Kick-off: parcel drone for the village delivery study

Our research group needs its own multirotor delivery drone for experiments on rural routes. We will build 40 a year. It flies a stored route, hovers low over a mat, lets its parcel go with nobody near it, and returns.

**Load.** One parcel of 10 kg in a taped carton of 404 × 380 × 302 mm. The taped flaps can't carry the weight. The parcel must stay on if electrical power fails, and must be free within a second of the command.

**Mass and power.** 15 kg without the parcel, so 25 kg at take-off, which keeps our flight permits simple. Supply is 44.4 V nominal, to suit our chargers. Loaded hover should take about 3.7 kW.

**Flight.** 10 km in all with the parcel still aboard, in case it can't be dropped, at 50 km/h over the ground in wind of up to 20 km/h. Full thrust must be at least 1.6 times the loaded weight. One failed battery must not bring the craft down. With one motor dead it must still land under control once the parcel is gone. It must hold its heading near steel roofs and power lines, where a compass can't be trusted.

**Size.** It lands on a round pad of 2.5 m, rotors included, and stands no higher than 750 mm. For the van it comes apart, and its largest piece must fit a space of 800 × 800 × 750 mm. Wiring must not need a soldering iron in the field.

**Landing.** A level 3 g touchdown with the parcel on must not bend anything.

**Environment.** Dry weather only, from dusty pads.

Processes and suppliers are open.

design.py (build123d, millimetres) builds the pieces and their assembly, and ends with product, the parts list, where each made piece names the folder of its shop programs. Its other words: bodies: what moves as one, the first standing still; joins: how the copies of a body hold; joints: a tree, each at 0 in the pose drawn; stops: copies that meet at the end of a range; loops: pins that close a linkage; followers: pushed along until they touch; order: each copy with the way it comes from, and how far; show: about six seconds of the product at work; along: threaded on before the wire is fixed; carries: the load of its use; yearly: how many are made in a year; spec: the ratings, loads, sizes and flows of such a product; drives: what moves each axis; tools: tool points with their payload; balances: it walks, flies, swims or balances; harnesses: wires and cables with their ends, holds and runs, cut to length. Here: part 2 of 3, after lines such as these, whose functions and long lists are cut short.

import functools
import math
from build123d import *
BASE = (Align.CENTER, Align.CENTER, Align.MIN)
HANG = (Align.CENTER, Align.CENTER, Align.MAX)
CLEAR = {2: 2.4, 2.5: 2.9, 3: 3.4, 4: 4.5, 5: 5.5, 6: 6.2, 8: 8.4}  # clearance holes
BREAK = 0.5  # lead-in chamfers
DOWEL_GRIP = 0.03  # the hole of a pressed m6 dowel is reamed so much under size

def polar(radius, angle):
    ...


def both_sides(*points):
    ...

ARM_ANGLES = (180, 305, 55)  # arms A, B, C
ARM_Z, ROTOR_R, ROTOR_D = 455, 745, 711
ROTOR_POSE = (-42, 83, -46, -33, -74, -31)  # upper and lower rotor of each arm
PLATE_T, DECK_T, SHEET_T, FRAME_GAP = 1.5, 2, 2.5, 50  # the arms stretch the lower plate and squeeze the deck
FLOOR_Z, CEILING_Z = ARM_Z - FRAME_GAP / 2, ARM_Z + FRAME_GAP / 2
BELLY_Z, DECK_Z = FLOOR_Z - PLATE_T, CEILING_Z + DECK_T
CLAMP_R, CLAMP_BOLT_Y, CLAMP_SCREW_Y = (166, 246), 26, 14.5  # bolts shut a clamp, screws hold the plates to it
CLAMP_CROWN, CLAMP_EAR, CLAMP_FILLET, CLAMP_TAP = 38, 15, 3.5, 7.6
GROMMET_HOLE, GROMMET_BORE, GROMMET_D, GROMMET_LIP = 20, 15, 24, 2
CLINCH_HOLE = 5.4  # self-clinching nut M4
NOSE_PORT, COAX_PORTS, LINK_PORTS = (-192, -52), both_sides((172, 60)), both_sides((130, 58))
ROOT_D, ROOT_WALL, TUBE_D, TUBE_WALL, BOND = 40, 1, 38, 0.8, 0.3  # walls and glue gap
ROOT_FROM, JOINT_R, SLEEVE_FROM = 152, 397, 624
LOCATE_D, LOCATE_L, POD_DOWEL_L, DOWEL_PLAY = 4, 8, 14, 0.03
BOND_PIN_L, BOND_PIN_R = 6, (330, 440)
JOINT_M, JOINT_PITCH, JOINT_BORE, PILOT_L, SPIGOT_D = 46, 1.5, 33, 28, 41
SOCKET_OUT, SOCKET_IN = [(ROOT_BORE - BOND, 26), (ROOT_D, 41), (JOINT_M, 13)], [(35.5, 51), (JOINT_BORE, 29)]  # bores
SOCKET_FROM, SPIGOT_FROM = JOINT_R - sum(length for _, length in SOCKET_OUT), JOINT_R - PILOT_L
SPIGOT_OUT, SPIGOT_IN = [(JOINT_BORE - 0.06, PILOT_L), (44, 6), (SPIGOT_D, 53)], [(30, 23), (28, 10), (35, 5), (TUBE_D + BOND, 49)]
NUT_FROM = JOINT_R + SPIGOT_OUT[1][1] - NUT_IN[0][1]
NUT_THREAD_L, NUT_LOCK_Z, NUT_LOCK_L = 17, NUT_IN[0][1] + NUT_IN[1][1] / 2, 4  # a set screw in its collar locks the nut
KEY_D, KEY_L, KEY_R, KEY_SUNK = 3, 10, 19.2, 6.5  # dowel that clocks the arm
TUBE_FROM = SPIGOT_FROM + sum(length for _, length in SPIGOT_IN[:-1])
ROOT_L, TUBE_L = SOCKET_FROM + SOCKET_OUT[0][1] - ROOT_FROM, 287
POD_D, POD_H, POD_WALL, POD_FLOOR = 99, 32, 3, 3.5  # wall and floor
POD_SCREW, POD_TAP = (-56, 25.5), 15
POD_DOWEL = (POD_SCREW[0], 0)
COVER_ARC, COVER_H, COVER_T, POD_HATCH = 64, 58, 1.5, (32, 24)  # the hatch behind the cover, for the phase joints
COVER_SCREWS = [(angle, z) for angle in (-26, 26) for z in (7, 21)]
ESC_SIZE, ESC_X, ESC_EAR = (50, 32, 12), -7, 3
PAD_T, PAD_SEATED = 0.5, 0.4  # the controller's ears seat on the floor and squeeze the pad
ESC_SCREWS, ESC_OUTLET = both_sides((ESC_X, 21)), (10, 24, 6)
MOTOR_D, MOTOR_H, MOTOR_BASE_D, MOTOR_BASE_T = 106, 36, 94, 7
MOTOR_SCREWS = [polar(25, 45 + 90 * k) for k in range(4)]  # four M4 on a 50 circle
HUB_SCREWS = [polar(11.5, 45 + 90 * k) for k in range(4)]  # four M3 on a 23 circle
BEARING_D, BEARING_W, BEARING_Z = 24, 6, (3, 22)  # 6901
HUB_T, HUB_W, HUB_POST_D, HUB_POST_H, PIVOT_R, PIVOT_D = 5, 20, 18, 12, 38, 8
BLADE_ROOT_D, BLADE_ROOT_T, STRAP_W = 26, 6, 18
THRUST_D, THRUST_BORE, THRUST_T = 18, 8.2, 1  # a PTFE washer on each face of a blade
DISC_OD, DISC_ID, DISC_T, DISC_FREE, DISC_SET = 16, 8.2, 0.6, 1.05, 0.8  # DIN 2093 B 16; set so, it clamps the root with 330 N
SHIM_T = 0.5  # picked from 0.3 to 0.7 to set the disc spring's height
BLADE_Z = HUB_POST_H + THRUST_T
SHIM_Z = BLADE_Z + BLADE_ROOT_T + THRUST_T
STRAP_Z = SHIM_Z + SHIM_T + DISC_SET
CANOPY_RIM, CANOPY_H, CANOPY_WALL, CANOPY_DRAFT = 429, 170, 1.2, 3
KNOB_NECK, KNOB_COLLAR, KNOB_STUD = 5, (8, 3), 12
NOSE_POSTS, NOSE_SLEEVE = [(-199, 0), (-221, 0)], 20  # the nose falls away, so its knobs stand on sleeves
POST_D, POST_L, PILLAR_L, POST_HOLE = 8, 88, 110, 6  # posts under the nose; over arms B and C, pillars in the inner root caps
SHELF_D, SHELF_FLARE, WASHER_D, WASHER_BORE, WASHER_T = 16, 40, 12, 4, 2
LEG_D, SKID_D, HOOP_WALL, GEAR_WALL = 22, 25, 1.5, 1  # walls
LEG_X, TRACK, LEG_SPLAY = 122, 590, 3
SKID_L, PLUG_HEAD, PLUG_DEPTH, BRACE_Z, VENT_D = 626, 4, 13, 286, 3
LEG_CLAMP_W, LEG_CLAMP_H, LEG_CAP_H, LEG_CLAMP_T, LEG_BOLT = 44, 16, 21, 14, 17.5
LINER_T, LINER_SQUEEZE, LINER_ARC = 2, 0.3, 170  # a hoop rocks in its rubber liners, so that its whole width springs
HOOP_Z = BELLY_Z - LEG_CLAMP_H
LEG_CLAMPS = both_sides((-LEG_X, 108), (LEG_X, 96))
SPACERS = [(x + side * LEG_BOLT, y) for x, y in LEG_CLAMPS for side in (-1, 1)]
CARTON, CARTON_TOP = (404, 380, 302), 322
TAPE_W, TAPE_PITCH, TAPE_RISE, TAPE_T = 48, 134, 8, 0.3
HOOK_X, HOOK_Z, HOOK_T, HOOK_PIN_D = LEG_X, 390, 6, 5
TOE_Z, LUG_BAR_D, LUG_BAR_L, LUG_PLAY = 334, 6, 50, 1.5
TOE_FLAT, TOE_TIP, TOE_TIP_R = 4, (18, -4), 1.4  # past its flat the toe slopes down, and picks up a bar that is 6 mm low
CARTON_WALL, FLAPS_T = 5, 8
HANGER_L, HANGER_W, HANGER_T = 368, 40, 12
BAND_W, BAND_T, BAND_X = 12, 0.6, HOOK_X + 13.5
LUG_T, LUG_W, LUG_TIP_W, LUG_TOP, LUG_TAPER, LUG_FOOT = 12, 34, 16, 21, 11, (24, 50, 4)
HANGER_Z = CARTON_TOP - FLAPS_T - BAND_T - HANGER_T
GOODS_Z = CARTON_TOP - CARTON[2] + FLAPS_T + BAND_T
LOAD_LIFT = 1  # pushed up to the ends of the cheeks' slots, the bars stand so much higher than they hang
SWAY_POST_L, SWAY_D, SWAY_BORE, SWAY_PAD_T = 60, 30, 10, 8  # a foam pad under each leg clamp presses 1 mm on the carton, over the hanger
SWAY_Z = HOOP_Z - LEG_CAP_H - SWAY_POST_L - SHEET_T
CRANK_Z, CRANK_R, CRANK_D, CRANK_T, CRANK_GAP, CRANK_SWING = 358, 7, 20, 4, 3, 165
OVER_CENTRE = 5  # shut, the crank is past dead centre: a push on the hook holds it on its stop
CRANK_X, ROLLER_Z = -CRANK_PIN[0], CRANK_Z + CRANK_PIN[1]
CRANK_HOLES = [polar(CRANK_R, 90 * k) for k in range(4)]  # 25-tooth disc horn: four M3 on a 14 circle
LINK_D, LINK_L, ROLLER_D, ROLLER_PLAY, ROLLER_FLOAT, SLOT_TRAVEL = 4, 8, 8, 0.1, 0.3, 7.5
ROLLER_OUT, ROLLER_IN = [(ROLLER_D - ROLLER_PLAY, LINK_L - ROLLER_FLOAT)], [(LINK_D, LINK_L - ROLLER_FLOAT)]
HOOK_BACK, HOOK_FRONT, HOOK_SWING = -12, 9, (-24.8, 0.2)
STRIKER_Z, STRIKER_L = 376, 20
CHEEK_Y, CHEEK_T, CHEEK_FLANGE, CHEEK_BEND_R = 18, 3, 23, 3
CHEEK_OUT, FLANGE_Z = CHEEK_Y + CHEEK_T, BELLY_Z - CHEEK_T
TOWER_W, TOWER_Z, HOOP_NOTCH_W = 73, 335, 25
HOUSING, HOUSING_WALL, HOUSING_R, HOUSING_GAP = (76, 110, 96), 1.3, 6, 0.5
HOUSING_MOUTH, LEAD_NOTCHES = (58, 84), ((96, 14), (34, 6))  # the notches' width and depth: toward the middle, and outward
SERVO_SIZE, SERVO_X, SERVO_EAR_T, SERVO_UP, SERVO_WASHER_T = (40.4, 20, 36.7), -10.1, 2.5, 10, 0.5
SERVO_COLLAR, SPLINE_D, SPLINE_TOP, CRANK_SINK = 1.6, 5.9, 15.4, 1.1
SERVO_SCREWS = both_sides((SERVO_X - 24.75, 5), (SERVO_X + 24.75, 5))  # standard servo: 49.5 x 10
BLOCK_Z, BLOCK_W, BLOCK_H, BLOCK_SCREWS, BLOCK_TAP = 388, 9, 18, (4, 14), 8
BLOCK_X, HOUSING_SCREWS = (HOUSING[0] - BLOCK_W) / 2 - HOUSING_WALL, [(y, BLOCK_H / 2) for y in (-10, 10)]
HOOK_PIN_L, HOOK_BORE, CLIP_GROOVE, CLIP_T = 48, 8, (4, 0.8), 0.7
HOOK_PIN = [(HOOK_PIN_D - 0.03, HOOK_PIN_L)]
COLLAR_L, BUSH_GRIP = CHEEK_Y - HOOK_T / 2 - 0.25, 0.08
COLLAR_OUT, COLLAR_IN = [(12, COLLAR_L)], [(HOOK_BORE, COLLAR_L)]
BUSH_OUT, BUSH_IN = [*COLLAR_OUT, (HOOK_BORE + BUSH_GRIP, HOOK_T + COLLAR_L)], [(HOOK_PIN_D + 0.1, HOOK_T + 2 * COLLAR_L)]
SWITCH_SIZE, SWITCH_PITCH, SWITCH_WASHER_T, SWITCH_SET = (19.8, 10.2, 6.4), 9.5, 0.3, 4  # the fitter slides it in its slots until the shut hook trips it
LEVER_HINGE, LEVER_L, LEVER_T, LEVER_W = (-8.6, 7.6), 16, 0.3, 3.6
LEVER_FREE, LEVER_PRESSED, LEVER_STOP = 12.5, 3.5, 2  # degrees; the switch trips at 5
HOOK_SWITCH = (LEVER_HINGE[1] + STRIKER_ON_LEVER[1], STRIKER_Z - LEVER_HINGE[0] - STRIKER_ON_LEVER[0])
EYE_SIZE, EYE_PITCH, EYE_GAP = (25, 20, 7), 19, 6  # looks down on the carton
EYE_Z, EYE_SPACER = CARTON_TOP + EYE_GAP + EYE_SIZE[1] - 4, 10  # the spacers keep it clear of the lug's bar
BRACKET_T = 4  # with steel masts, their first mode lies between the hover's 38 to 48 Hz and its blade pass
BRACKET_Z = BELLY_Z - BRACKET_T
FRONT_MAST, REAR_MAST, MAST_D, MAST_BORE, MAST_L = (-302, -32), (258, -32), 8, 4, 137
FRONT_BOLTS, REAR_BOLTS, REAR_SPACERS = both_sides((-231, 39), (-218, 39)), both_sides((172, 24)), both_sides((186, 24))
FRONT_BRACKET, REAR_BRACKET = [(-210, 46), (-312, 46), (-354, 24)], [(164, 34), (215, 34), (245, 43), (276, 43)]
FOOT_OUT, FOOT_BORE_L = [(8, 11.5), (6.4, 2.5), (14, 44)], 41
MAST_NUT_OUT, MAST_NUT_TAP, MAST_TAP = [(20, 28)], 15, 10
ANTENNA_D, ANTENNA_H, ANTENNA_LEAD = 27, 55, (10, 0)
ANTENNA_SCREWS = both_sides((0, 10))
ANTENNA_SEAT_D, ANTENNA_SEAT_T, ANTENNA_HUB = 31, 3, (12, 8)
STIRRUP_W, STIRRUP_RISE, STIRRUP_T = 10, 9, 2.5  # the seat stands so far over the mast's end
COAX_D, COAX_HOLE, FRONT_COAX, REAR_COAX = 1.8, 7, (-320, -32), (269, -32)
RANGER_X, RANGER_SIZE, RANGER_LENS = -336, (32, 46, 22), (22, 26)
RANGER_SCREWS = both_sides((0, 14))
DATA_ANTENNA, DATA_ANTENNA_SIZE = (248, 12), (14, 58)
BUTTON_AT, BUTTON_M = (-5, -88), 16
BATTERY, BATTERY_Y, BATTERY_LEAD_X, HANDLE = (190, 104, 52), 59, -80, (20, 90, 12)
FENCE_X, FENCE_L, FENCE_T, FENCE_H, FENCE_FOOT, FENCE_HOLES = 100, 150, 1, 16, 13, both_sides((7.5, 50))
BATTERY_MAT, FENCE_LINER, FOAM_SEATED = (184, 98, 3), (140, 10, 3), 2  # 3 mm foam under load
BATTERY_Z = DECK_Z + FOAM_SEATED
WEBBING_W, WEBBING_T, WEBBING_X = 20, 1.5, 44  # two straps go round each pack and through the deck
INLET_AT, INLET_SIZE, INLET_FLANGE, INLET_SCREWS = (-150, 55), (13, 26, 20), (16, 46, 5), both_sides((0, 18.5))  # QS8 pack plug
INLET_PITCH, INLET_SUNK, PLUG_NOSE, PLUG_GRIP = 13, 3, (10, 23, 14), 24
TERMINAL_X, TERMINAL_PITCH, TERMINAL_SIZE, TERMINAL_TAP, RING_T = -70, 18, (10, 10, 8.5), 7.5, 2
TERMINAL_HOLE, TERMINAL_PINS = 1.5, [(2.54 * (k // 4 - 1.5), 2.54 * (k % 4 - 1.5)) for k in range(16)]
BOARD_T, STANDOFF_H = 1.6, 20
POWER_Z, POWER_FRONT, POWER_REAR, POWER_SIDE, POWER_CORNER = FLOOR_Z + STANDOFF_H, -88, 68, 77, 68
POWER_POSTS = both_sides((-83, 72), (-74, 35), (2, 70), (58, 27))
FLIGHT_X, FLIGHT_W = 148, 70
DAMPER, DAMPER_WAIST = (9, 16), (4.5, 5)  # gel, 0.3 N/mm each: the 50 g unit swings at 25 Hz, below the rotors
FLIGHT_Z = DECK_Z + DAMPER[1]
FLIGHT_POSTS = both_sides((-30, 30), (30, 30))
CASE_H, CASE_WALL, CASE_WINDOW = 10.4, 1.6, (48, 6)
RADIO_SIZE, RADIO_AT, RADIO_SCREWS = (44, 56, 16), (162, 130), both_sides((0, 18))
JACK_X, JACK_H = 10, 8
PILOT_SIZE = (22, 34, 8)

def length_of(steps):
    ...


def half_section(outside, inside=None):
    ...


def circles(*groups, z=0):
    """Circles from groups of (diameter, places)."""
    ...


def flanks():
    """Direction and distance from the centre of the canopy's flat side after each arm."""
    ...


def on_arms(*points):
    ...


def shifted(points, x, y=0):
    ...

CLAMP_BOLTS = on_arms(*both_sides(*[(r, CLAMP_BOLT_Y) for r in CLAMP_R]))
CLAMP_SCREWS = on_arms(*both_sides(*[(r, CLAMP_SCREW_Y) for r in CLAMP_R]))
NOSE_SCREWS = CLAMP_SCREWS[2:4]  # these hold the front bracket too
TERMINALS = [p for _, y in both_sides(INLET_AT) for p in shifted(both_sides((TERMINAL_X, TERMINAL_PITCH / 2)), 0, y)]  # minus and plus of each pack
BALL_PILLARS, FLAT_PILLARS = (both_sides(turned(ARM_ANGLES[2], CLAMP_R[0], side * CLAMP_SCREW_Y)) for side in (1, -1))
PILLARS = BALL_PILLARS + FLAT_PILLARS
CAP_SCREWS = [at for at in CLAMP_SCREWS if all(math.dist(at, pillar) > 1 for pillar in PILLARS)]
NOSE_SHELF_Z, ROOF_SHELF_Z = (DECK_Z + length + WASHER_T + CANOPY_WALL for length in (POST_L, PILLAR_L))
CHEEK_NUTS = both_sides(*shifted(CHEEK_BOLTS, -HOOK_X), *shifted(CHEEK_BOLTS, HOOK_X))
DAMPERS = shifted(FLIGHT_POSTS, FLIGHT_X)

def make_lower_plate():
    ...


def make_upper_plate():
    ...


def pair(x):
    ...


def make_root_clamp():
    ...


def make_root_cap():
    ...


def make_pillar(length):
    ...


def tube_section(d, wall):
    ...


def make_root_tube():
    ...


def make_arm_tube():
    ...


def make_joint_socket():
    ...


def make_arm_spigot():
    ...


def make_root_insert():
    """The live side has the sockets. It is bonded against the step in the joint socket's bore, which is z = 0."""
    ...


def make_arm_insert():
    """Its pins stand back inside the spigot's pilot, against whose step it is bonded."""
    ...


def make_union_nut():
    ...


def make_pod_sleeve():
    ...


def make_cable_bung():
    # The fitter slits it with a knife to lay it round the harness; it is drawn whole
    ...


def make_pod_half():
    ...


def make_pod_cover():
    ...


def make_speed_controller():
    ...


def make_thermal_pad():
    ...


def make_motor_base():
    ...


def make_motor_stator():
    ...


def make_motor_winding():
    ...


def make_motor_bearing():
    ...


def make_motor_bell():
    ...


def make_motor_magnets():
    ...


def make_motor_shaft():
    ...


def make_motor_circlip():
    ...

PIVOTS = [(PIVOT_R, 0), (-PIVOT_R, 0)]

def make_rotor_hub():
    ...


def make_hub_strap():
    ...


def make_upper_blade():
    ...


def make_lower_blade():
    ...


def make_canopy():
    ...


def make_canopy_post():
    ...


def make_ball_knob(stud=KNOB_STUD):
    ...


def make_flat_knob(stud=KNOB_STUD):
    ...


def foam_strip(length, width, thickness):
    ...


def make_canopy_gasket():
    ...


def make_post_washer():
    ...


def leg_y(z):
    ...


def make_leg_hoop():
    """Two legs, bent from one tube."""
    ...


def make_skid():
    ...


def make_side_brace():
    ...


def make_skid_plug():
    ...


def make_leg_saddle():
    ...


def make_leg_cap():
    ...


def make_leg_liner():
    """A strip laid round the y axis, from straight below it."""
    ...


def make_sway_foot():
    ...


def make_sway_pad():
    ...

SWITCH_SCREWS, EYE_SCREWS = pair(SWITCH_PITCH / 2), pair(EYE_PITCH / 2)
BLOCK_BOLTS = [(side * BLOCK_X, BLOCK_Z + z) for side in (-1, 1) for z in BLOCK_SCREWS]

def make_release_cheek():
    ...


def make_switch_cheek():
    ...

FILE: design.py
def make_release_housing():
    """A tub that keeps the rotors' dust off a tower; its rim is z = 0."""
    length, width, height = HOUSING
    with BuildPart() as housing:
        Box(*HOUSING, align=HANG)
        fillet(housing.edges().filter_by(Axis.Z), HOUSING_R)
        fillet(housing.edges().group_by(Axis.Z)[0], 2.5)
        offset(amount=-HOUSING_WALL, openings=housing.faces().sort_by(Axis.Z)[-1])
        with BuildSketch(Plane.XY.offset(-height)):
            RectangleRounded(*HOUSING_MOUTH, 4)
        extrude(amount=HOUSING_WALL, mode=Mode.SUBTRACT)
        with BuildSketch(Plane.XZ):
            SlotCenterToCenter(2 * LEG_CLAMP_H, HOOP_NOTCH_W, rotation=90)
        extrude(amount=width, both=True, mode=Mode.SUBTRACT)
        for side, (across, deep) in zip((-1, 1), LEAD_NOTCHES):
            with BuildSketch(Plane.YZ):
                RectangleRounded(across, 2 * deep, 4)
                add(circles((CLEAR[3], shifted(HOUSING_SCREWS, 0, BLOCK_Z - BELLY_Z + HOUSING_GAP))))
            extrude(amount=side * length, mode=Mode.SUBTRACT)
    return housing.part


def hook_outline(roughed=False):
    """About the pivot; the toe's flat lies straight under it, so the parcel's weight doesn't turn the hook. Roughed, it has no throat yet."""
    toe, back, high = TOE_Z - HOOK_Z, -LUG_BAR_D / 2 - LUG_PLAY, LUG_BAR_D + LOAD_LIFT + LUG_PLAY
    throat = {(HOOK_FRONT, toe): 8} if roughed else {(TOE_FLAT, toe): 6, (back, toe): 3.5, (back, toe + high): 3.5, (HOOK_FRONT, toe + high): 1}
    corners = {(HOOK_FRONT, 8): 6, (-8, 8): 6, (HOOK_BACK, toe + 14): 6, (HOOK_BACK, toe - 7): 6,
               (TOE_TIP[0], toe - 7): TOE_TIP_R, (TOE_TIP[0], toe + TOE_TIP[1]): TOE_TIP_R, **throat}
    with BuildSketch() as outline:
        Polygon(*corners, align=None)
        for corner, radius in corners.items():
            fillet(outline.vertices().sort_by_distance(corner)[0], radius)
    return outline.sketch


def hook_slot():
    with BuildSketch() as slot, Locations((0, ROLLER_Z - HOOK_Z + (SLOT_TRAVEL + ROLLER_PLAY) / 2)):
        SlotCenterToCenter(SLOT_TRAVEL, ROLLER_D, rotation=90)
    return slot.sketch


def make_hook():
    with BuildPart() as hook:
        extrude(hook_outline(), HOOK_T)
        extrude(hook_slot(), HOOK_T, mode=Mode.SUBTRACT)
        extrude(circles((HOOK_BORE, [(0, 0)]), (KEY_D - DOWEL_GRIP, [(0, STRIKER_Z - HOOK_Z)])), HOOK_T, mode=Mode.SUBTRACT)
    return hook.part


CLIP_Y = CHEEK_OUT + 0.3


def make_hook_pin():
    with BuildPart() as pin:
        revolve(half_section(HOOK_PIN), Axis.Z)
        for side in (-1, 1):
            groove = Pos(0, 0, HOOK_PIN_L / 2 + side * CLIP_Y) * tube_section(CLIP_GROOVE[0] + 2, 1)  # DIN 6799
            extrude(groove, side * CLIP_GROOVE[1], mode=Mode.SUBTRACT)
    return pin.part


def make_hook_bush():
    with BuildPart() as bush:
        revolve(half_section(BUSH_OUT, BUSH_IN), Axis.Z)
    return bush.part


def make_hook_collar():
    with BuildPart() as collar:
        revolve(half_section(COLLAR_OUT, COLLAR_IN), Axis.Z)
    return collar.part


def make_crank_roller():
    with BuildPart() as roller:
        revolve(half_section(ROLLER_OUT, ROLLER_IN), Axis.Z)
    return roller.part


def make_release_block():
    with BuildPart() as block:
        Box(BLOCK_W, 2 * CHEEK_Y, BLOCK_H, align=BASE)
        for side in (-1, 1):
            with BuildSketch(Plane.XZ.offset(side * CHEEK_Y)):
                add(circles((3, [(0, z) for z in BLOCK_SCREWS])))
            extrude(amount=-side * BLOCK_TAP, mode=Mode.SUBTRACT)
        extrude(Plane.YZ * circles((3, HOUSING_SCREWS)), BLOCK_W, both=True, mode=Mode.SUBTRACT)
    return block.part


def make_servo_case():
    with BuildPart() as case:
        with Locations((SERVO_X, 0, SERVO_UP)):
            Box(*SERVO_SIZE, align=HANG)
        fillet(case.edges().filter_by(Axis.Z), 1)
        with BuildSketch():
            with Locations((SERVO_X, 0)):
                RectangleRounded(54.5, SERVO_SIZE[1], 1.6)
            add(circles((4.4, SERVO_SCREWS)), mode=Mode.SUBTRACT)
        extrude(amount=SERVO_EAR_T)
        with Locations((0, 0, SERVO_UP)):
            Cylinder(6.5, SERVO_COLLAR, align=BASE)
            Cylinder(3, 12, mode=Mode.SUBTRACT)
    return case.part


SERVO_Y = CHEEK_OUT + SERVO_EAR_T
CRANK_FACE = SERVO_Y - HOOK_T / 2 - CRANK_GAP


def make_servo_output():
    with BuildPart() as output:
        with Locations((0, 0, SPLINE_TOP)):
            Cylinder(SPLINE_D / 2, SPLINE_TOP - SERVO_UP + 5.9, align=HANG)
            Hole(1.5, 6)
    return output.part


def make_servo_crank():
    with BuildPart() as crank:
        with BuildSketch(Plane.XY.offset(CRANK_FACE)):
            Circle(CRANK_D / 2)
            add(circles((3, CRANK_HOLES)), mode=Mode.SUBTRACT)
        extrude(amount=-CRANK_T)
        with Locations((0, 0, CRANK_FACE)):
            Cylinder(4.5, CRANK_FACE - SERVO_UP - SERVO_COLLAR - 0.4, align=HANG)
            CounterBoreHole(1.6, 3.1, CRANK_SINK)
        Cylinder(SPLINE_D / 2, SPLINE_TOP, align=BASE, mode=Mode.SUBTRACT)  # 25-tooth spline
    return crank.part


def make_link_screw():
    with BuildPart() as screw:
        revolve(Pos(0, 0, -4) * half_section([(3, 4), (LINK_D - 0.05, LINK_L), (7, 2.5)]), Axis.Z)
        extrude(hexagon(2, LINK_L + 2.5), -1.5, mode=Mode.SUBTRACT)
    return screw.part


def make_microswitch():
    length, height, thick = SWITCH_SIZE
    with BuildPart() as switch:
        with BuildSketch():
            with Locations((0, height / 2 - 2.9)):
                Rectangle(length, height)
            add(circles((2.35, SWITCH_SCREWS)), mode=Mode.SUBTRACT)
        extrude(amount=thick)
        with BuildSketch(Plane.XY.offset(thick / 2)):
            with Locations((-8, -6), (0.8, -6), (8, -6)):
                Rectangle(0.5, 6.6)
        extrude(amount=1.6, both=True)
        with Locations((*LEVER_HINGE, thick / 2)):
            Cylinder(0.65, LEVER_W + 0.2, mode=Mode.SUBTRACT)
    return switch.part


def make_switch_lever():
    with BuildPart() as lever:
        with Locations(Location((*LEVER_HINGE, SWITCH_SIZE[2] / 2), LEVER_PRESSED)):
            Cylinder(0.6, LEVER_W)
            Box(LEVER_L, LEVER_T, LEVER_W, align=(Align.MIN, Align.CENTER, Align.CENTER))
    return lever.part


def make_parcel_sensor():
    with BuildPart() as sensor:
        with BuildSketch():
            with Locations((0, EYE_SIZE[1] / 2 - 4)):
                RectangleRounded(*EYE_SIZE[:2], 1.5)
            add(circles((3.2, EYE_SCREWS)), mode=Mode.SUBTRACT)
        extrude(amount=EYE_SIZE[2])
    return sensor.part


def lug_slots(play):
    with BuildSketch() as slots, Locations(*pair(HOOK_X)):
        Rectangle(LUG_T + play, LUG_W + play)
    return slots.sketch


def make_carton():
    # Its walls and taped flaps are one solid
    with BuildPart() as carton:
        Box(*CARTON, align=HANG)
        fillet(carton.edges(), 3)
        with Locations((0, 0, 0), (0, 0, -CARTON[2])):
            Box(CARTON[0], 2, 3, mode=Mode.SUBTRACT)  # where the flaps meet
        with Locations((0, 0, -FLAPS_T)):
            Box(CARTON[0] - 2 * CARTON_WALL, CARTON[1] - 2 * CARTON_WALL, CARTON[2] - 2 * FLAPS_T, align=HANG, mode=Mode.SUBTRACT)
        extrude(lug_slots(1), -FLAPS_T, mode=Mode.SUBTRACT)
    return carton.part


def make_goods():
    with BuildPart() as goods:
        Box(CARTON[0] - 2 * CARTON_WALL - 2, HANGER_L, HANGER_Z - LUG_FOOT[2] - GOODS_Z, align=BASE)
    return goods.part


def make_parcel_hanger():
    with BuildPart() as hanger:
        with BuildSketch() as outline:
            Rectangle(2 * HOOK_X, HANGER_W)
            with Locations(*pair(HOOK_X)):
                Rectangle(HANGER_W, HANGER_L)
            fillet(outline.vertices().filter_by_position(Axis.Y, -HANGER_W, HANGER_W), 20)
            add(lug_slots(0), mode=Mode.SUBTRACT)
        extrude(amount=HANGER_T)
    return hanger.part


def make_parcel_band():
    high = HANGER_Z + HANGER_T - GOODS_Z
    with BuildPart() as band:
        with BuildSketch(Plane.YZ), Locations((0, high / 2)):
            RectangleRounded(HANGER_L + 2 * BAND_T, high + 2 * BAND_T, BAND_T)
            Rectangle(HANGER_L, high, mode=Mode.SUBTRACT)
        extrude(amount=BAND_W / 2, both=True)
    return band.part


def make_carton_tape(across=CARTON[1]):
    with BuildPart() as tape:
        with BuildSketch(Plane.YZ):
            with Locations((0, CARTON[2] / 2)):
                RectangleRounded(across + 2 * TAPE_T, CARTON[2] + 2 * TAPE_T, 3 + TAPE_T)
                RectangleRounded(across, CARTON[2], 3, mode=Mode.SUBTRACT)
            Rectangle(2 * across, 2 * TAPE_RISE, mode=Mode.INTERSECT)
        extrude(amount=TAPE_W / 2, both=True)
    return tape.part


def make_top_tape():
    with BuildPart() as tape:
        add(make_carton_tape(CARTON[0]), rotation=(180, 0, 90))
        extrude(lug_slots(1), TAPE_T, mode=Mode.SUBTRACT)
    return tape.part


def make_carton_lug():
    """Its foot bears under the hanger; its fork stands out of the carton's top, which is z = 0, and tapers to find the cheeks."""
    foot, shoulder = HANGER_Z - CARTON_TOP, LUG_TOP - LUG_TAPER
    half = [(LUG_W / 2, foot), (LUG_W / 2, shoulder), (LUG_TIP_W / 2, LUG_TOP)]
    with BuildPart() as lug:
        with BuildSketch(Plane.YZ):
            Polygon(*half, *[(-y, z) for y, z in half[::-1]], align=None)
            RectangleRounded(HOOK_T + 2 * LUG_PLAY, 2 * LUG_TOP, 1, align=(Align.CENTER, Align.MIN), mode=Mode.SUBTRACT)
        extrude(amount=LUG_T / 2, both=True)
        with Locations((0, 0, foot)):
            Box(*LUG_FOOT, align=HANG)
        with Locations((0, 0, TOE_Z + LUG_BAR_D / 2 - CARTON_TOP)):
            Cylinder(LUG_BAR_D / 2, LUG_W, rotation=(90, 0, 0), mode=Mode.SUBTRACT)
    return lug.part


# ---- Masts and sensors

def bracket_outline(half):
    with BuildSketch() as outline:
        edge = sorted(half)
        Polygon(*[(x, -y) for x, y in edge], *edge[::-1], align=None)
        fillet(outline.vertices(), 6)
    return outline.sketch


def make_front_bracket():
    with BuildPart() as bracket:
        extrude(bracket_outline(FRONT_BRACKET), BRACKET_T)
        holes = circles((CLEAR[4], FRONT_BOLTS + NOSE_SCREWS), (CLEAR[8], [FRONT_MAST]), (CLEAR[3], shifted(RANGER_SCREWS, RANGER_X)), (COAX_HOLE, [FRONT_COAX]), (34, [(-296, 0)]))
        extrude(holes, BRACKET_T, mode=Mode.SUBTRACT)
        with BuildSketch(), Locations((FRONT_BRACKET[0][0], 0)):
            RectangleRounded(54, 62, 10)
        extrude(amount=BRACKET_T, mode=Mode.SUBTRACT)
    return bracket.part


def make_rear_bracket():
    with BuildPart() as bracket:
        extrude(bracket_outline(REAR_BRACKET), BRACKET_T)
        holes = circles((CLEAR[4], REAR_BOLTS + REAR_SPACERS), (CLEAR[5], [REAR_MAST]), (CLEAR[3], [DATA_ANTENNA]), (COAX_HOLE, [REAR_COAX]))
        extrude(holes, BRACKET_T, mode=Mode.SUBTRACT)
        with BuildSketch(), Locations((205, 0)):
            SlotOverall(60, 20)
        extrude(amount=BRACKET_T, mode=Mode.SUBTRACT)
    return bracket.part


def make_mast_rod():
    with BuildPart() as rod:
        revolve(half_section([(MAST_D, MAST_L)]), Axis.Z)
        Hole(MAST_BORE / 2)
        Cylinder(2.5, MAST_TAP, align=BASE, mode=Mode.SUBTRACT)
    return rod.part


def make_mast_foot():
    with BuildPart() as foot:
        revolve(half_section(FOOT_OUT), Axis.Z)
        with Locations((0, 0, length_of(FOOT_OUT))):
            Hole(MAST_D / 2 + 0.1, FOOT_BORE_L)
    return foot.part


def make_mast_nut():
    with BuildPart() as nut:
        revolve(half_section(MAST_NUT_OUT), Axis.Z)
        Cylinder(4, MAST_NUT_TAP, align=BASE, mode=Mode.SUBTRACT)
    return nut.part


def make_antenna_seat():
    """An open stirrup under a round seat; the mast's end is z = 0."""
    hub_d, hub_l = ANTENNA_HUB
    with BuildPart() as seat:
        with BuildSketch(Plane.XZ) as stirrup:
            with Locations((0, -hub_l)):
                Rectangle(ANTENNA_SEAT_D + 1, hub_l + STIRRUP_RISE + ANTENNA_SEAT_T, align=(Align.CENTER, Align.MIN))
            fillet(stirrup.vertices().group_by(Axis.Y)[0], 3)
            with Locations((0, STIRRUP_RISE)):
                RectangleRounded(ANTENNA_SEAT_D + 1 - 2 * STIRRUP_T, hub_l + STIRRUP_RISE - 2 * STIRRUP_T, 1, align=(Align.CENTER, Align.MAX), mode=Mode.SUBTRACT)
        extrude(amount=STIRRUP_W / 2, both=True)
        Cylinder(hub_d / 2, hub_l, align=HANG)
        Cylinder((MAST_D + BOND) / 2, hub_l, align=HANG, mode=Mode.SUBTRACT)
        with Locations((0, 0, STIRRUP_RISE)):
            Cylinder(ANTENNA_SEAT_D / 2, ANTENNA_SEAT_T, align=BASE)
        extrude(circles((CLEAR[2.5], ANTENNA_SCREWS), (4, [ANTENNA_LEAD])), STIRRUP_RISE + ANTENNA_SEAT_T, both=True, mode=Mode.SUBTRACT)
    return seat.part


def make_satellite_antenna():
    with BuildPart() as antenna:
        Cylinder(ANTENNA_D / 2, ANTENNA_H, align=BASE)
        fillet(antenna.edges().sort_by(Axis.Z)[-1], 3)
        extrude(circles((2.5, ANTENNA_SCREWS)), 6, mode=Mode.SUBTRACT)
    return antenna.part


def make_data_antenna():
    with BuildPart() as antenna:
        Cylinder(DATA_ANTENNA_SIZE[0] / 2, DATA_ANTENNA_SIZE[1], align=HANG)
        fillet(antenna.edges().sort_by(Axis.Z)[0], 2)
        Hole(1.5, 7)
    return antenna.part


def make_rangefinder():
    lens_d, lens_l = RANGER_LENS
    with BuildPart() as ranger:
        Box(*RANGER_SIZE, align=HANG)
        fillet(ranger.edges().filter_by(Axis.Z), 4)
        barrels = both_sides((0, lens_d / 2 + 0.4))
        extrude(circles((lens_d, barrels), z=-RANGER_SIZE[2]), -lens_l)
        extrude(circles((lens_d - 3, barrels), z=-RANGER_SIZE[2] - lens_l), 2, mode=Mode.SUBTRACT)
        extrude(circles((3, RANGER_SCREWS)), -7, mode=Mode.SUBTRACT)
    return ranger.part


def make_arming_button():
    with BuildPart() as button:
        revolve(Pos(0, 0, -8) * half_section([(14, 2), (23, 6), (BUTTON_M, 12), (14, 10)]), Axis.Z)
        with Locations((-4, 0, 22), (4, 0, 22)):
            Box(0.5, 2.8, 5, align=BASE)
    return button.part


def make_button_nut():
    with BuildPart() as nut:
        extrude(hexagon(19), 3)
        Hole(BUTTON_M / 2)
    return nut.part


# ---- Supply and avionics

def make_battery():
    with BuildPart() as pack:
        Box(*BATTERY, align=BASE)
        fillet(pack.edges(), 5)
        with BuildSketch(Plane.YZ), Locations((0, BATTERY[2])):  # webbing handle
            RectangleRounded(HANDLE[1], 2 * HANDLE[2], 10)
            RectangleRounded(HANDLE[1] - 2 * WEBBING_T, 2 * (HANDLE[2] - WEBBING_T), 10 - WEBBING_T, mode=Mode.SUBTRACT)
        extrude(amount=HANDLE[0] / 2, both=True)
    return pack.part


def make_battery_strap():
    """Drawn tight round a pack and the deck, whose underside is z = 0."""
    high = BATTERY_Z + BATTERY[2] - CEILING_Z
    with BuildSketch() as inside:
        Rectangle(BATTERY[1], high, align=(Align.CENTER, Align.MIN))
        fillet(inside.vertices().group_by(Axis.Y)[-1], 5)
    with BuildPart() as strap:
        with BuildSketch(Plane.YZ):
            offset(inside.sketch, WEBBING_T)
            add(inside.sketch, mode=Mode.SUBTRACT)
            with Locations((0, high + WEBBING_T)):
                Rectangle(0.7 * BATTERY[1], WEBBING_T, align=(Align.CENTER, Align.MIN))  # the tail, turned back on itself
        extrude(amount=WEBBING_W / 2, both=True)
    return strap.part


def make_battery_fence():
    """An angle at each end of the packs; its face toward them is x = 0."""
    with BuildPart() as fence:
        with BuildSketch(Plane.XZ) as angle:
            Polygon((0, 0), (FENCE_FOOT, 0), (FENCE_FOOT, FENCE_T), (FENCE_T, FENCE_T), (FENCE_T, FENCE_H), (0, FENCE_H), align=None)
            fillet(angle.vertices().sort_by_distance((FENCE_T, FENCE_T))[0], FENCE_T)
            fillet(angle.vertices().sort_by_distance((0, 0))[0], 2 * FENCE_T)
        extrude(amount=FENCE_L / 2, both=True)
        extrude(circles((CLEAR[4], FENCE_HOLES)), FENCE_T, mode=Mode.SUBTRACT)
    return fence.part


def make_pack_inlet():
    """Stands in the deck with its mouth up; its flange's underside is z = 0."""
    with BuildPart() as inlet:
        with Locations((0, 0, -INLET_SUNK)):
            Box(*INLET_SIZE[:2], INLET_SIZE[2] + INLET_SUNK, align=BASE)
        Box(*INLET_FLANGE, align=BASE)
        fillet(inlet.edges().filter_by(Axis.Z), 2)
        extrude(circles((3, INLET_SCREWS)), INLET_FLANGE[2], mode=Mode.SUBTRACT)
        with Locations((0, 0, INLET_SIZE[2])):
            Box(*PLUG_NOSE, align=HANG, mode=Mode.SUBTRACT)
    return inlet.part


def make_pack_plug():
    # Its key and the two sprung 8 mm contacts that hold it are left off
    with BuildPart() as plug:
        Box(*INLET_SIZE[:2], PLUG_GRIP, align=BASE)
        fillet(plug.edges().filter_by(Axis.Z), 2)
        Box(*PLUG_NOSE, align=HANG)
    return plug.part


def make_pack_terminal():
    with BuildPart() as block:
        Box(*TERMINAL_SIZE, align=BASE)
        with Locations((0, 0, TERMINAL_SIZE[2])):
            Hole(2.5, TERMINAL_TAP)
        with Locations(*TERMINAL_PINS):
            Box(1, 1, 3, align=HANG)
    return block.part


def make_battery_mat():
    return foam_strip(*BATTERY_MAT)


def make_fence_liner():
    return foam_strip(*FENCE_LINER)


def power_outline():
    """The rear corners are cut square to arms B and C."""
    c, s = polar(1, ARM_ANGLES[2])
    half = [(POWER_REAR, (POWER_CORNER - POWER_REAR * c) / s), ((POWER_CORNER - POWER_SIDE * s) / c, POWER_SIDE), (POWER_FRONT, POWER_SIDE)]
    return half + [(x, -y) for x, y in half[::-1]]


def make_power_board():
    with BuildPart() as board:
        with BuildSketch():
            Polygon(*power_outline(), align=None)
            add(circles((3.2, POWER_POSTS), (TERMINAL_HOLE, [pin for at in TERMINALS for pin in shifted(TERMINAL_PINS, *at)])), mode=Mode.SUBTRACT)
        extrude(amount=BOARD_T)
    return board.part


def make_flight_board():
    with BuildPart() as board:
        Box(FLIGHT_W, FLIGHT_W, BOARD_T, align=BASE)
        extrude(circles((3.2, FLIGHT_POSTS)), BOARD_T, mode=Mode.SUBTRACT)
    return board.part


def make_flight_case():
    """A lid that stands on the board's corners, open at the plugs."""
    inside = FLIGHT_W + 1
    with BuildPart() as case:
        with Locations((0, 0, CASE_H)):
            Box(inside + 2 * CASE_WALL, inside + 2 * CASE_WALL, CASE_H + BOARD_T + 1, align=HANG)
        fillet(case.edges().filter_by(Axis.Z), 2)
        with Locations((0, 0, CASE_H - CASE_WALL)):
            Box(inside, inside, 2 * CASE_H, align=HANG, mode=Mode.SUBTRACT)
        Box(CASE_WINDOW[0], 2 * inside, 2 * CASE_WINDOW[1], mode=Mode.SUBTRACT)
        extrude(circles((7, FLIGHT_POSTS)), CASE_H)
        extrude(circles((CLEAR[3], FLIGHT_POSTS)), CASE_H, mode=Mode.SUBTRACT)
    return case.part


def make_radio(jacks):
    """A cased radio with SMA jacks on top and a JST GH socket in its -y end."""
    with BuildPart() as radio:
        Box(*RADIO_SIZE, align=BASE)
        fillet(radio.edges().filter_by(Axis.Z), 3)
        with Locations((0, 17, RADIO_SIZE[2])), GridLocations(5, 0, 7, 1):
            Box(2, 16, 3, mode=Mode.SUBTRACT)
        extrude(circles((6.3, [(x, 0) for x in jacks]), z=RADIO_SIZE[2]), JACK_H)
        extrude(circles((3, RADIO_SCREWS)), 6, mode=Mode.SUBTRACT)
        with Locations((0, -RADIO_SIZE[1] / 2, RADIO_SIZE[2] / 2)):
            Box(9, 6.4, 4.6, mode=Mode.SUBTRACT)
    return radio.part


def make_pilot_receiver():
    with BuildPart() as receiver:
        Box(*PILOT_SIZE, align=BASE)
        fillet(receiver.edges().filter_by(Axis.Z), 2)
    return receiver.part


# ---- Standard parts

def hexagon(across, z=0):
    with BuildSketch(Plane.XY.offset(z)) as flats:
        RegularPolygon(across / 2, 6, major_radius=False)
    return flats.sketch


def make_cap_screw(d, length):
    head, key = {2: (3.8, 1.5), 2.5: (4.5, 2), 3: (5.5, 2.5), 4: (7, 3)}[d]
    with BuildPart() as screw:
        revolve(Pos(0, 0, -length) * half_section([(d, length), (head, d)]), Axis.Z)
        extrude(hexagon(key, d), -0.55 * d, mode=Mode.SUBTRACT)
    return screw.part


def make_button_screw(d, length):
    rim, key = {3: (2.85, 2), 4: (3.8, 2.5), 5: (4.75, 3), 6: (5.25, 4)}[d]
    high = 0.55 * d
    with BuildPart() as screw:
        with BuildSketch(Plane.XZ):
            with BuildLine():
                Polyline((0.42 * d, high), (0, high), (0, -length), (0.4 * d, -length), (d / 2, 0.1 * d - length), (d / 2, 0), (rim, 0), (rim, 0.15 * high))
                RadiusArc((rim, 0.15 * high), (0.42 * d, high), -1.1 * d)
            make_face()
        revolve(axis=Axis.Z)
        extrude(hexagon(key, high), -0.6 * high, mode=Mode.SUBTRACT)
    return screw.part


def make_motor_screw():
    with BuildPart() as screw:
        Cylinder(2, 10, align=HANG)
        Cone(2, 4.48, 2.48, align=HANG)
        extrude(hexagon(2.5), -1.8, mode=Mode.SUBTRACT)
    return screw.part


def make_lock_nut():
    with BuildPart() as nut:
        extrude(hexagon(7), 3.2)
        Cylinder(3.3, 5, align=BASE)
        Hole(2)
    return nut.part


def make_clinch_nut():
    with BuildPart() as nut:
        Cylinder(3.95, 2, align=BASE)
        Cylinder(CLINCH_HOLE / 2, 0.9, align=HANG)
        Hole(2)
    return nut.part

def make_set_screw():
    with BuildPart() as screw:
        Cylinder(1.5, NUT_LOCK_L, align=HANG)
        chamfer(screw.edges().sort_by(Axis.Z)[0], 0.35)
        extrude(hexagon(1.5), -1.5, mode=Mode.SUBTRACT)
    return screw.part


def make_switch_nut():
    with BuildPart() as nut:
        extrude(hexagon(4), 1.6)
        Hole(1)
    return nut.part


def make_dowel(length, d=KEY_D):
    with BuildPart() as dowel:
        Cylinder(d / 2, length, align=BASE)
        chamfer(dowel.edges().filter_by(GeomType.CIRCLE), d / 10)
    return dowel.part


def make_e_clip():
    with BuildPart() as clip:
        with BuildSketch():
            add(tube_section(9, (9 - CLIP_GROOVE[0]) / 2))
            Rectangle(9, 3.3, align=(Align.MIN, Align.CENTER), mode=Mode.SUBTRACT)
        extrude(amount=CLIP_T)
    return clip.part


def make_ring(d, bore, height):
    with BuildPart() as ring:
        extrude(tube_section(d, (d - bore) / 2), height)
    return ring.part


def make_disc_spring():
    """At its free height."""
    with BuildPart() as disc:
        with BuildSketch(Plane.XZ):
            Polygon((DISC_OD / 2, 0), (DISC_OD / 2, DISC_T), (DISC_ID / 2, DISC_FREE), (DISC_ID / 2, DISC_FREE - DISC_T), align=None)
        revolve(axis=Axis.Z)
    return disc.part


def make_grommet(panel, hole=GROMMET_HOLE, bore=GROMMET_BORE, flange=GROMMET_D):
    with BuildPart() as grommet:
        steps = [(flange, GROMMET_LIP), (hole, panel), (flange, GROMMET_LIP)]
        revolve(Pos(0, 0, -GROMMET_LIP) * half_section(steps, [(bore, length_of(steps))]), Axis.Z)
    return grommet.part


def make_board_post():
    with BuildPart() as post:
        extrude(hexagon(5.5), STANDOFF_H)
        Hole(1.5)
    return post.part


def make_damper():
    end = (DAMPER[0], (DAMPER[1] - DAMPER_WAIST[1]) / 2)
    with BuildPart() as damper:
        revolve(half_section([end, DAMPER_WAIST, end]), Axis.Z)
        with Locations((0, 0, 0), (0, 0, DAMPER[1] - 5)):
            Cylinder(1.5, 5, align=BASE, mode=Mode.SUBTRACT)
    return damper.part


# ---- Places

OVER = Rot(180, 0, 0)
ALONG_X = Rot(0, 90, 0)
ACROSS = Location(Plane.YZ)  # a sketch seen along x
ARMS = [Pos(0, 0, ARM_Z) * Rot(0, 0, angle) for angle in ARM_ANGLES]
PODS = [arm * Pos(ROTOR_R, 0, 0) * flip for arm in ARMS for flip in (Pos(), OVER)]
MOTORS = [pod * Pos(0, 0, POD_H) for pod in PODS]
CONTROLLERS = [pod * Pos(ESC_X, 0, POD_H - POD_FLOOR - PAD_SEATED) * OVER for pod in PODS]
BELLS = [Pos(motor.position) * Rot(0, 0, pose) * (OVER if k % 2 else Pos()) for k, (motor, pose) in enumerate(zip(MOTORS, ROTOR_POSE))]
HUBS = [bell * Pos(0, 0, MOTOR_H) for bell in BELLS]
BLADES = [[hub * Rot(0, 0, turn) * Pos(PIVOT_R, 0, BLADE_Z + BLADE_ROOT_T / 2) * (OVER if k % 2 else Pos()) for turn in (0, 180)] for k, hub in enumerate(HUBS)]
HOUSINGS = [Rot(0, 0, angle) * Pos(HOOK_X, 0, 0) for angle in (0, 180)]  # rear and front
TOWERS = [housing * Location(Plane.XZ) for housing in HOUSINGS]  # seen from the servo's side: x, height, outward
BACKS = [tower * Rot(0, 180, 0) for tower in TOWERS]  # and from the switch's side
SERVOS = [tower * Pos(CRANK_X, CRANK_Z, SERVO_Y) * Rot(0, 180, 0) for tower in TOWERS]
SWITCHES = [back * Pos(-HOOK_SWITCH[0], HOOK_SWITCH[1], CHEEK_Y) * Rot(0, 0, 90) * OVER for back in BACKS]
EYES = [back * Pos(0, EYE_Z, CHEEK_OUT + EYE_SPACER) * Rot(0, 0, 180) for back in BACKS]
MASTS = [Pos(*FRONT_MAST, BELLY_Z + FOOT_OUT[-1][1] - FOOT_BORE_L) * Rot(0, 0, 180), Pos(*REAR_MAST, BELLY_Z)]
ANTENNAS = [mast * Pos(0, 0, MAST_L + STIRRUP_RISE + ANTENNA_SEAT_T) for mast in MASTS]
RECEIVER = Pos(RADIO_AT[0], -RADIO_AT[1], DECK_Z) * Rot(0, 0, 180)
RADIO = Pos(*RADIO_AT, DECK_Z)
CASE_TOP = FLIGHT_Z + BOARD_T + CASE_H
NOSE_KNOB_Z = NOSE_SHELF_Z + WASHER_T + NOSE_SLEEVE
GASKET_Z = DECK_Z - DECK_T / 2
GASKET_INSET = CANOPY_WALL + (GASKET_Z - CANOPY_RIM) * math.tan(math.radians(CANOPY_DRAFT))


def up(points, z):
    return [Pos(x, y, z) for x, y in points]


def down(points, z):
    return [Pos(x, y, z) * OVER for x, y in points]


def along_arms(*radii):
    return [arm * Pos(r, 0, 0) * ALONG_X for arm in ARMS for r in radii]


def within(frames, places):
    return [frame * place for frame in frames for place in places]


def put(piece, places):
    return [place * piece for place in places]


ROOT_INSERTS, ARM_INSERTS = along_arms(SOCKET_FROM + SOCKET_IN[0][1]), along_arms(SPIGOT_FROM + SPIGOT_IN[0][1])
BOND_PINS = within(ARMS, [Pos(r, d / 2, 0) * Rot(90, 0, 0) for r, d in zip(BOND_PIN_R, (ROOT_D, SPIGOT_D))])
FENCES = [Rot(0, 0, angle) * Pos(FENCE_X, 0, DECK_Z) for angle in (0, 180)]
INLETS = up(both_sides(INLET_AT), DECK_Z)


if __name__ == "__main__":
    m3x6, m3x8, m3x10, m4x8, m4x10 = (make_button_screw(*size) for size in ((3, 6), (3, 8), (3, 10), (4, 8), (4, 10)))
    lock_nut = make_lock_nut()
    assembly = Compound(children=[
        Pos(0, 0, BELLY_Z) * make_lower_plate(),  # Lower plate-1
        Pos(0, 0, CEILING_Z) * make_upper_plate(),  # Upper plate-1
        *put(make_root_clamp(), within(ARMS, [Pos(r, 0, 0) * OVER * ACROSS for r in CLAMP_R])),  # Root clamp
        *put(make_root_cap(), within(ARMS, [Pos(r, 0, 0) * ACROSS for r in CLAMP_R])),  # Root cap
        *put(make_pillar(FRAME_GAP), up(SPACERS, FLOOR_Z) + down(REAR_SPACERS, CEILING_Z)),  # Frame spacer
        *put(make_dowel(LOCATE_L, LOCATE_D), up(on_arms((CLAMP_R[0], 0)), FLOOR_Z)),  # Locating dowel
        *put(make_cap_screw(4, 25), up(CLAMP_BOLTS, ARM_Z + CLAMP_EAR)),  # Clamp bolt
        *put(m4x8, down([at for at in CLAMP_SCREWS if at not in NOSE_SCREWS], BELLY_Z)),  # Clamp screw
        *put(m4x8, up(CAP_SCREWS, DECK_Z)),  # Cap screw
        *put(m4x10, up(SPACERS, DECK_Z)),  # Spacer screw
        *put(lock_nut, up(REAR_SPACERS, DECK_Z)),  # Spacer nut

        *put(make_root_tube(), along_arms(ROOT_FROM)),  # Root tube
        *put(make_joint_socket(), along_arms(SOCKET_FROM)),  # Joint socket
        *put(make_root_insert(), ROOT_INSERTS),  # Root insert
        *put(make_dowel(KEY_L), within(along_arms(JOINT_R - KEY_SUNK), [Pos(KEY_R, 0, 0)])),  # Joint dowel
        *put(make_arm_spigot(), along_arms(SPIGOT_FROM)),  # Arm spigot
        *put(make_arm_insert(), ARM_INSERTS),  # Arm insert
        *put(make_dowel(BOND_PIN_L), BOND_PINS),  # Bond pin
        *put(make_union_nut(), along_arms(NUT_FROM)),  # Union nut
        *put(make_set_screw(), within(along_arms(NUT_FROM), [Pos(SPIGOT_D / 2 + NUT_LOCK_L, 0, NUT_LOCK_Z) * ALONG_X])),  # Lock screw
        *put(make_arm_tube(), along_arms(TUBE_FROM)),  # Arm tube
        *put(make_pod_sleeve(), along_arms(SLEEVE_FROM)),  # Pod sleeve
        *put(make_cable_bung(), along_arms(ROOT_FROM, TUBE_FROM + TUBE_L)),  # Cable bung

        *put(make_pod_half(), PODS),  # Pod half
        *put(make_button_screw(5, 45), within(PODS, up([POD_SCREW], POD_H))),  # Pod screw
        *put(make_dowel(POD_DOWEL_L, LOCATE_D), within(PODS, down([POD_DOWEL], POD_H - BREAK))),  # Pod dowel
        *put(make_pod_cover(), PODS[::2]),  # Pod cover
        *put(make_button_screw(3, 5), within(PODS, [Rot(0, 0, angle) * Pos(POD_D / 2 + COVER_T, 0, z) * ALONG_X for angle, z in COVER_SCREWS])),  # Cover screw
        *put(make_thermal_pad(), within(CONTROLLERS, [Pos(0, 0, -PAD_SEATED)])),  # Thermal pad
        *put(make_speed_controller(), CONTROLLERS),  # Speed controller
        *put(m3x6, within(PODS, down(ESC_SCREWS, POD_H - POD_FLOOR - ESC_EAR))),  # Controller screw
        *put(make_motor_screw(), within(PODS, down(MOTOR_SCREWS, POD_H - POD_FLOOR))),  # Motor screw
        *put(make_motor_base(), MOTORS),  # Motor base
        *put(make_motor_stator(), MOTORS),  # Motor stator
        *put(make_motor_winding(), MOTORS),  # Motor winding
        *put(make_motor_bearing(), within(MOTORS, [Pos(0, 0, z) for z in BEARING_Z])),  # Motor bearing
        *put(make_motor_bell(), BELLS),  # Motor bell
        *put(make_motor_magnets(), BELLS),  # Motor magnets
        *put(make_motor_shaft(), BELLS),  # Motor shaft
        *put(make_motor_circlip(), BELLS),  # Motor circlip

        *put(make_rotor_hub(), HUBS),  # Rotor hub
        *put(make_cap_screw(3, 10), within(HUBS, up(HUB_SCREWS, HUB_T))),  # Hub screw
        *put(make_ring(THRUST_D, THRUST_BORE, THRUST_T), within(HUBS, up(PIVOTS, HUB_POST_H) + up(PIVOTS, SHIM_Z - THRUST_T))),  # Blade washer
        *put(make_ring(THRUST_D, THRUST_BORE, SHIM_T), within(HUBS, up(PIVOTS, SHIM_Z))),  # Blade shim
        *put(make_disc_spring(), within(HUBS, up(PIVOTS, SHIM_Z + SHIM_T))),  # Disc spring
        *put(make_upper_blade(), sum(BLADES[0::2], [])),  # Upper blade
        *put(make_lower_blade(), sum(BLADES[1::2], [])),  # Lower blade
        *put(make_hub_strap(), within(HUBS, [Pos(0, 0, STRAP_Z)])),  # Hub strap
        *put(make_button_screw(4, 16), within(HUBS, up(PIVOTS, STRAP_Z + SHEET_T))),  # Blade screw

        Pos(0, 0, CANOPY_RIM) * make_canopy(),  # Canopy-1
        *put(make_canopy_post(), up(NOSE_POSTS, DECK_Z)),  # Canopy post
        *put(m4x10, down(NOSE_POSTS, CEILING_Z)),  # Post screw
        *put(make_pillar(PILLAR_L), up(PILLARS, DECK_Z)),  # Canopy pillar
        *put(make_post_washer(), up(NOSE_POSTS, DECK_Z + POST_L) + up(PILLARS, DECK_Z + PILLAR_L) + up(NOSE_POSTS, NOSE_SHELF_Z) + up(PILLARS, ROOF_SHELF_Z)),  # Post washer
        *put(make_ball_knob(), up(BALL_PILLARS, ROOF_SHELF_Z + WASHER_T)),  # Ball knob
        *put(make_flat_knob(), up(FLAT_PILLARS, ROOF_SHELF_Z + WASHER_T)),  # Flat knob
        *put(make_ring(KNOB_COLLAR[0], 4.3, NOSE_SLEEVE), up(NOSE_POSTS, NOSE_SHELF_Z + WASHER_T)),  # Knob sleeve
        Pos(*NOSE_POSTS[0], NOSE_KNOB_Z) * make_ball_knob(KNOB_STUD + NOSE_SLEEVE),  # Nose ball knob-1
        Pos(*NOSE_POSTS[1], NOSE_KNOB_Z) * make_flat_knob(KNOB_STUD + NOSE_SLEEVE),  # Nose flat knob-1
        *put(make_canopy_gasket(), [Rot(0, 0, normal - 90) * Pos(0, distance - GASKET_INSET, GASKET_Z) * Rot(90 + CANOPY_DRAFT, 0, 0) for normal, distance in flanks()]),  # Canopy gasket

        *put(make_leg_hoop(), [Pos(x, 0, 0) * ACROSS for x in (-LEG_X, LEG_X)]),  # Leg hoop
        *put(make_skid(), [Pos(0, side * TRACK / 2, SKID_D / 2) * ALONG_X for side in (-1, 1)]),  # Skid
        *put(make_side_brace(), [Pos(0, side * leg_y(BRACE_Z), BRACE_Z) * Rot(side * LEG_SPLAY, 0, 0) for side in (-1, 1)]),  # Side brace
        *put(make_skid_plug(), [Pos(end * SKID_L / 2, side * TRACK / 2, SKID_D / 2) * Rot(0, end * 90, 0) for end in (-1, 1) for side in (-1, 1)]),  # Skid plug
        *put(make_leg_saddle(), within(up(LEG_CLAMPS, HOOP_Z), [Rot(90, 0, 0)])),  # Leg saddle
        *put(make_leg_cap(), within(up(LEG_CLAMPS, HOOP_Z), [Rot(-90, 0, 0)])),  # Leg cap
        *put(make_leg_liner(), [at * Rot(0, turn + LINER_ARC / 2, 0) for turn in (180, 0) for at in up(LEG_CLAMPS, HOOP_Z)]),  # Leg liner
        *put(make_cap_screw(4, 30), down(SPACERS, HOOP_Z - LEG_CAP_H)),  # Leg bolt
        *put(make_pillar(SWAY_POST_L), down(LEG_CLAMPS, HOOP_Z - LEG_CAP_H)),  # Sway post
        *put(make_sway_foot(), up(LEG_CLAMPS, SWAY_Z)),  # Sway foot
        *put(m4x8, down(LEG_CLAMPS, SWAY_Z)),  # Foot screw
        *put(make_sway_pad(), down(LEG_CLAMPS, SWAY_Z)),  # Sway pad

        *put(make_release_cheek(), within(TOWERS, [Pos(0, 0, CHEEK_Y)])),  # Release cheek
        *put(make_switch_cheek(), within(BACKS, [Pos(0, 0, CHEEK_Y)])),  # Switch cheek
        *put(m4x8, down(CHEEK_NUTS, FLANGE_Z)),  # Cheek screw
        *put(make_clinch_nut(), up(CHEEK_NUTS, FLOOR_Z)),  # Cheek nut
        *put(make_release_block(), within(HOUSINGS, up(pair(BLOCK_X), BLOCK_Z))),  # Release block
        *put(m3x8, within(TOWERS + BACKS, up(BLOCK_BOLTS, CHEEK_OUT))),  # Block screw
        *put(make_hook(), within(TOWERS, [Pos(0, HOOK_Z, -HOOK_T / 2)])),  # Hook
        *put(make_hook_bush(), within(TOWERS, [Pos(0, HOOK_Z, -HOOK_T / 2 - COLLAR_L)])),  # Hook bush
        *put(make_hook_collar(), within(TOWERS, [Pos(0, HOOK_Z, HOOK_T / 2)])),  # Hook collar
        *put(make_hook_pin(), within(TOWERS, [Pos(0, HOOK_Z, -HOOK_PIN_L / 2)])),  # Hook pin
        *put(make_e_clip(), within(TOWERS + BACKS, [Pos(0, HOOK_Z, CLIP_Y) * Rot(0, 0, 90)])),  # Pin clip
        *put(make_servo_case(), SERVOS),  # Servo case
        *put(make_servo_output(), SERVOS),  # Servo output
        *put(make_servo_crank(), within(SERVOS, [Rot(0, 0, OVER_CENTRE)])),  # Servo crank
        *put(m3x6, within(SERVOS, [Pos(0, 0, CRANK_FACE - CRANK_SINK)])),  # Crank screw
        *put(make_ring(7, 3.2, SERVO_WASHER_T), within(SERVOS, down(SERVO_SCREWS, 0))),  # Servo washer
        *put(m3x6, within(SERVOS, down(SERVO_SCREWS, -SERVO_WASHER_T))),  # Servo screw
        *put(make_crank_roller(), within(TOWERS, down([(0, ROLLER_Z)], HOOK_T / 2 + CRANK_GAP - ROLLER_FLOAT / 2))),  # Crank roller
        *put(make_link_screw(), within(TOWERS, down([(0, ROLLER_Z)], HOOK_T / 2 + CRANK_GAP))),  # Link screw
        *put(make_dowel(STRIKER_L), within(TOWERS, [Pos(0, STRIKER_Z, HOOK_T / 2 - STRIKER_L)])),  # Striker pin
        *put(make_microswitch(), SWITCHES),  # Microswitch
        *put(make_switch_lever(), SWITCHES),  # Switch lever
        *put(make_cap_screw(2, 12), within(SWITCHES, up(SWITCH_SCREWS, SWITCH_SIZE[2]))),  # Switch screw
        *put(make_ring(5, 2.2, SWITCH_WASHER_T), within(SWITCHES, down(SWITCH_SCREWS, -CHEEK_T))),  # Switch washer
        *put(make_switch_nut(), within(SWITCHES, down(SWITCH_SCREWS, -CHEEK_T - SWITCH_WASHER_T))),  # Switch nut
        *put(make_parcel_sensor(), EYES),  # Parcel sensor
        *put(make_ring(6, 3.2, EYE_SPACER), within(EYES, down(EYE_SCREWS, 0))),  # Sensor spacer
        *put(make_button_screw(3, 20), within(EYES, up(EYE_SCREWS, EYE_SIZE[2]))),  # Parcel sensor screw
        *put(make_release_housing(), within(HOUSINGS, [Pos(0, 0, BELLY_Z - HOUSING_GAP)])),  # Release housing
        *put(m3x6, within(within(HOUSINGS, [Rot(0, 0, angle) * Pos(0, 0, BLOCK_Z) * ACROSS for angle in (0, 180)]), up(HOUSING_SCREWS, HOUSING[0] / 2))),  # Housing screw
        Pos(0, 0, CARTON_TOP) * make_carton(),  # Carton-1
        Pos(0, 0, GOODS_Z) * make_goods(),  # Goods-1
        Pos(0, 0, HANGER_Z) * make_parcel_hanger(),  # Parcel hanger-1
        *put(make_parcel_band(), up(pair(BAND_X), GOODS_Z)),  # Parcel band
        *put(make_carton_lug(), up([(HOOK_X, 0), (-HOOK_X, 0)], CARTON_TOP)),  # Carton lug
        *put(make_dowel(LUG_BAR_L, LUG_BAR_D), within(TOWERS, [Pos(0, TOE_Z + LUG_BAR_D / 2, -LUG_BAR_L / 2)])),  # Lug bar
        *put(make_carton_tape(), up([(k * TAPE_PITCH, 0) for k in (-1, 0, 1)], CARTON_TOP - CARTON[2])),  # Carton tape
        Pos(0, 0, CARTON_TOP) * make_top_tape(),  # Top tape-1

        Pos(0, 0, BRACKET_Z) * make_front_bracket(),  # Front bracket-1
        Pos(0, 0, BRACKET_Z) * make_rear_bracket(),  # Rear bracket-1
        *put(make_button_screw(4, 12), down(FRONT_BOLTS + REAR_BOLTS + NOSE_SCREWS + REAR_SPACERS, BRACKET_Z)),  # Bracket screw
        *put(lock_nut, up(FRONT_BOLTS + REAR_BOLTS, FLOOR_Z)),  # Bracket nut
        Pos(*FRONT_MAST, BELLY_Z - length_of(FOOT_OUT[:2])) * make_mast_foot(),  # Mast foot-1
        Pos(*FRONT_MAST, BRACKET_Z) * OVER * make_mast_nut(),  # Mast nut-1
        *put(make_mast_rod(), MASTS),  # Mast rod
        *put(make_antenna_seat(), within(MASTS, [Pos(0, 0, MAST_L)])),  # Antenna seat
        *put(make_satellite_antenna(), ANTENNAS),  # Satellite antenna
        *put(make_cap_screw(2.5, 8), within(MASTS, down(ANTENNA_SCREWS, MAST_L + STIRRUP_RISE))),  # Antenna screw
        Pos(*DATA_ANTENNA, BRACKET_Z) * make_data_antenna(),  # Data antenna-1
        Pos(RANGER_X, 0, BRACKET_Z) * make_rangefinder(),  # Rangefinder-1
        *put(m3x10, up([*shifted(RANGER_SCREWS, RANGER_X), DATA_ANTENNA], BELLY_Z)),  # Sensor screw
        Pos(*REAR_MAST, BRACKET_Z) * OVER * make_button_screw(5, 12),  # Mast screw-1
        Pos(*BUTTON_AT, BELLY_Z) * make_arming_button(),  # Arming button-1
        Pos(*BUTTON_AT, FLOOR_Z) * make_button_nut(),  # Button nut-1
        *put(make_grommet(PLATE_T), up([NOSE_PORT, *COAX_PORTS], BELLY_Z)),  # Plate grommet
        *put(make_grommet(DECK_T), up(COAX_PORTS + LINK_PORTS, CEILING_Z)),  # Deck grommet
        *put(make_grommet(BRACKET_T, COAX_HOLE, 4, 9), up([FRONT_COAX, REAR_COAX], BRACKET_Z)),  # Mast grommet

        Pos(0, 0, POWER_Z) * make_power_board(),  # Power board-1
        *put(make_board_post(), up(POWER_POSTS, FLOOR_Z)),  # Board post
        *put(m3x8, down(POWER_POSTS, BELLY_Z) + up(POWER_POSTS, POWER_Z + BOARD_T)),  # Board screw
        *put(make_pack_terminal(), up(TERMINALS, POWER_Z + BOARD_T)),  # Pack terminal
        *put(make_button_screw(5, 8), up(TERMINALS, POWER_Z + BOARD_T + TERMINAL_SIZE[2] + RING_T)),  # Terminal screw
        *put(make_pack_inlet(), INLETS),  # Pack inlet
        *put(make_pack_plug(), within(INLETS, [Pos(0, 0, INLET_SIZE[2])])),  # Pack plug
        *put(make_damper(), up(DAMPERS, DECK_Z)),  # Damper
        Pos(FLIGHT_X, 0, FLIGHT_Z) * make_flight_board(),  # Flight board-1
        Pos(FLIGHT_X, 0, FLIGHT_Z + BOARD_T) * make_flight_case(),  # Flight case-1
        *put(make_button_screw(3, 16), up(DAMPERS, CASE_TOP)),  # Case screw
        RECEIVER * make_radio((-JACK_X, JACK_X)),  # Satellite receiver-1
        RADIO * make_radio((JACK_X,)),  # Data radio-1
        Pos(FLIGHT_X, 0, CASE_TOP) * make_pilot_receiver(),  # Pilot receiver-1
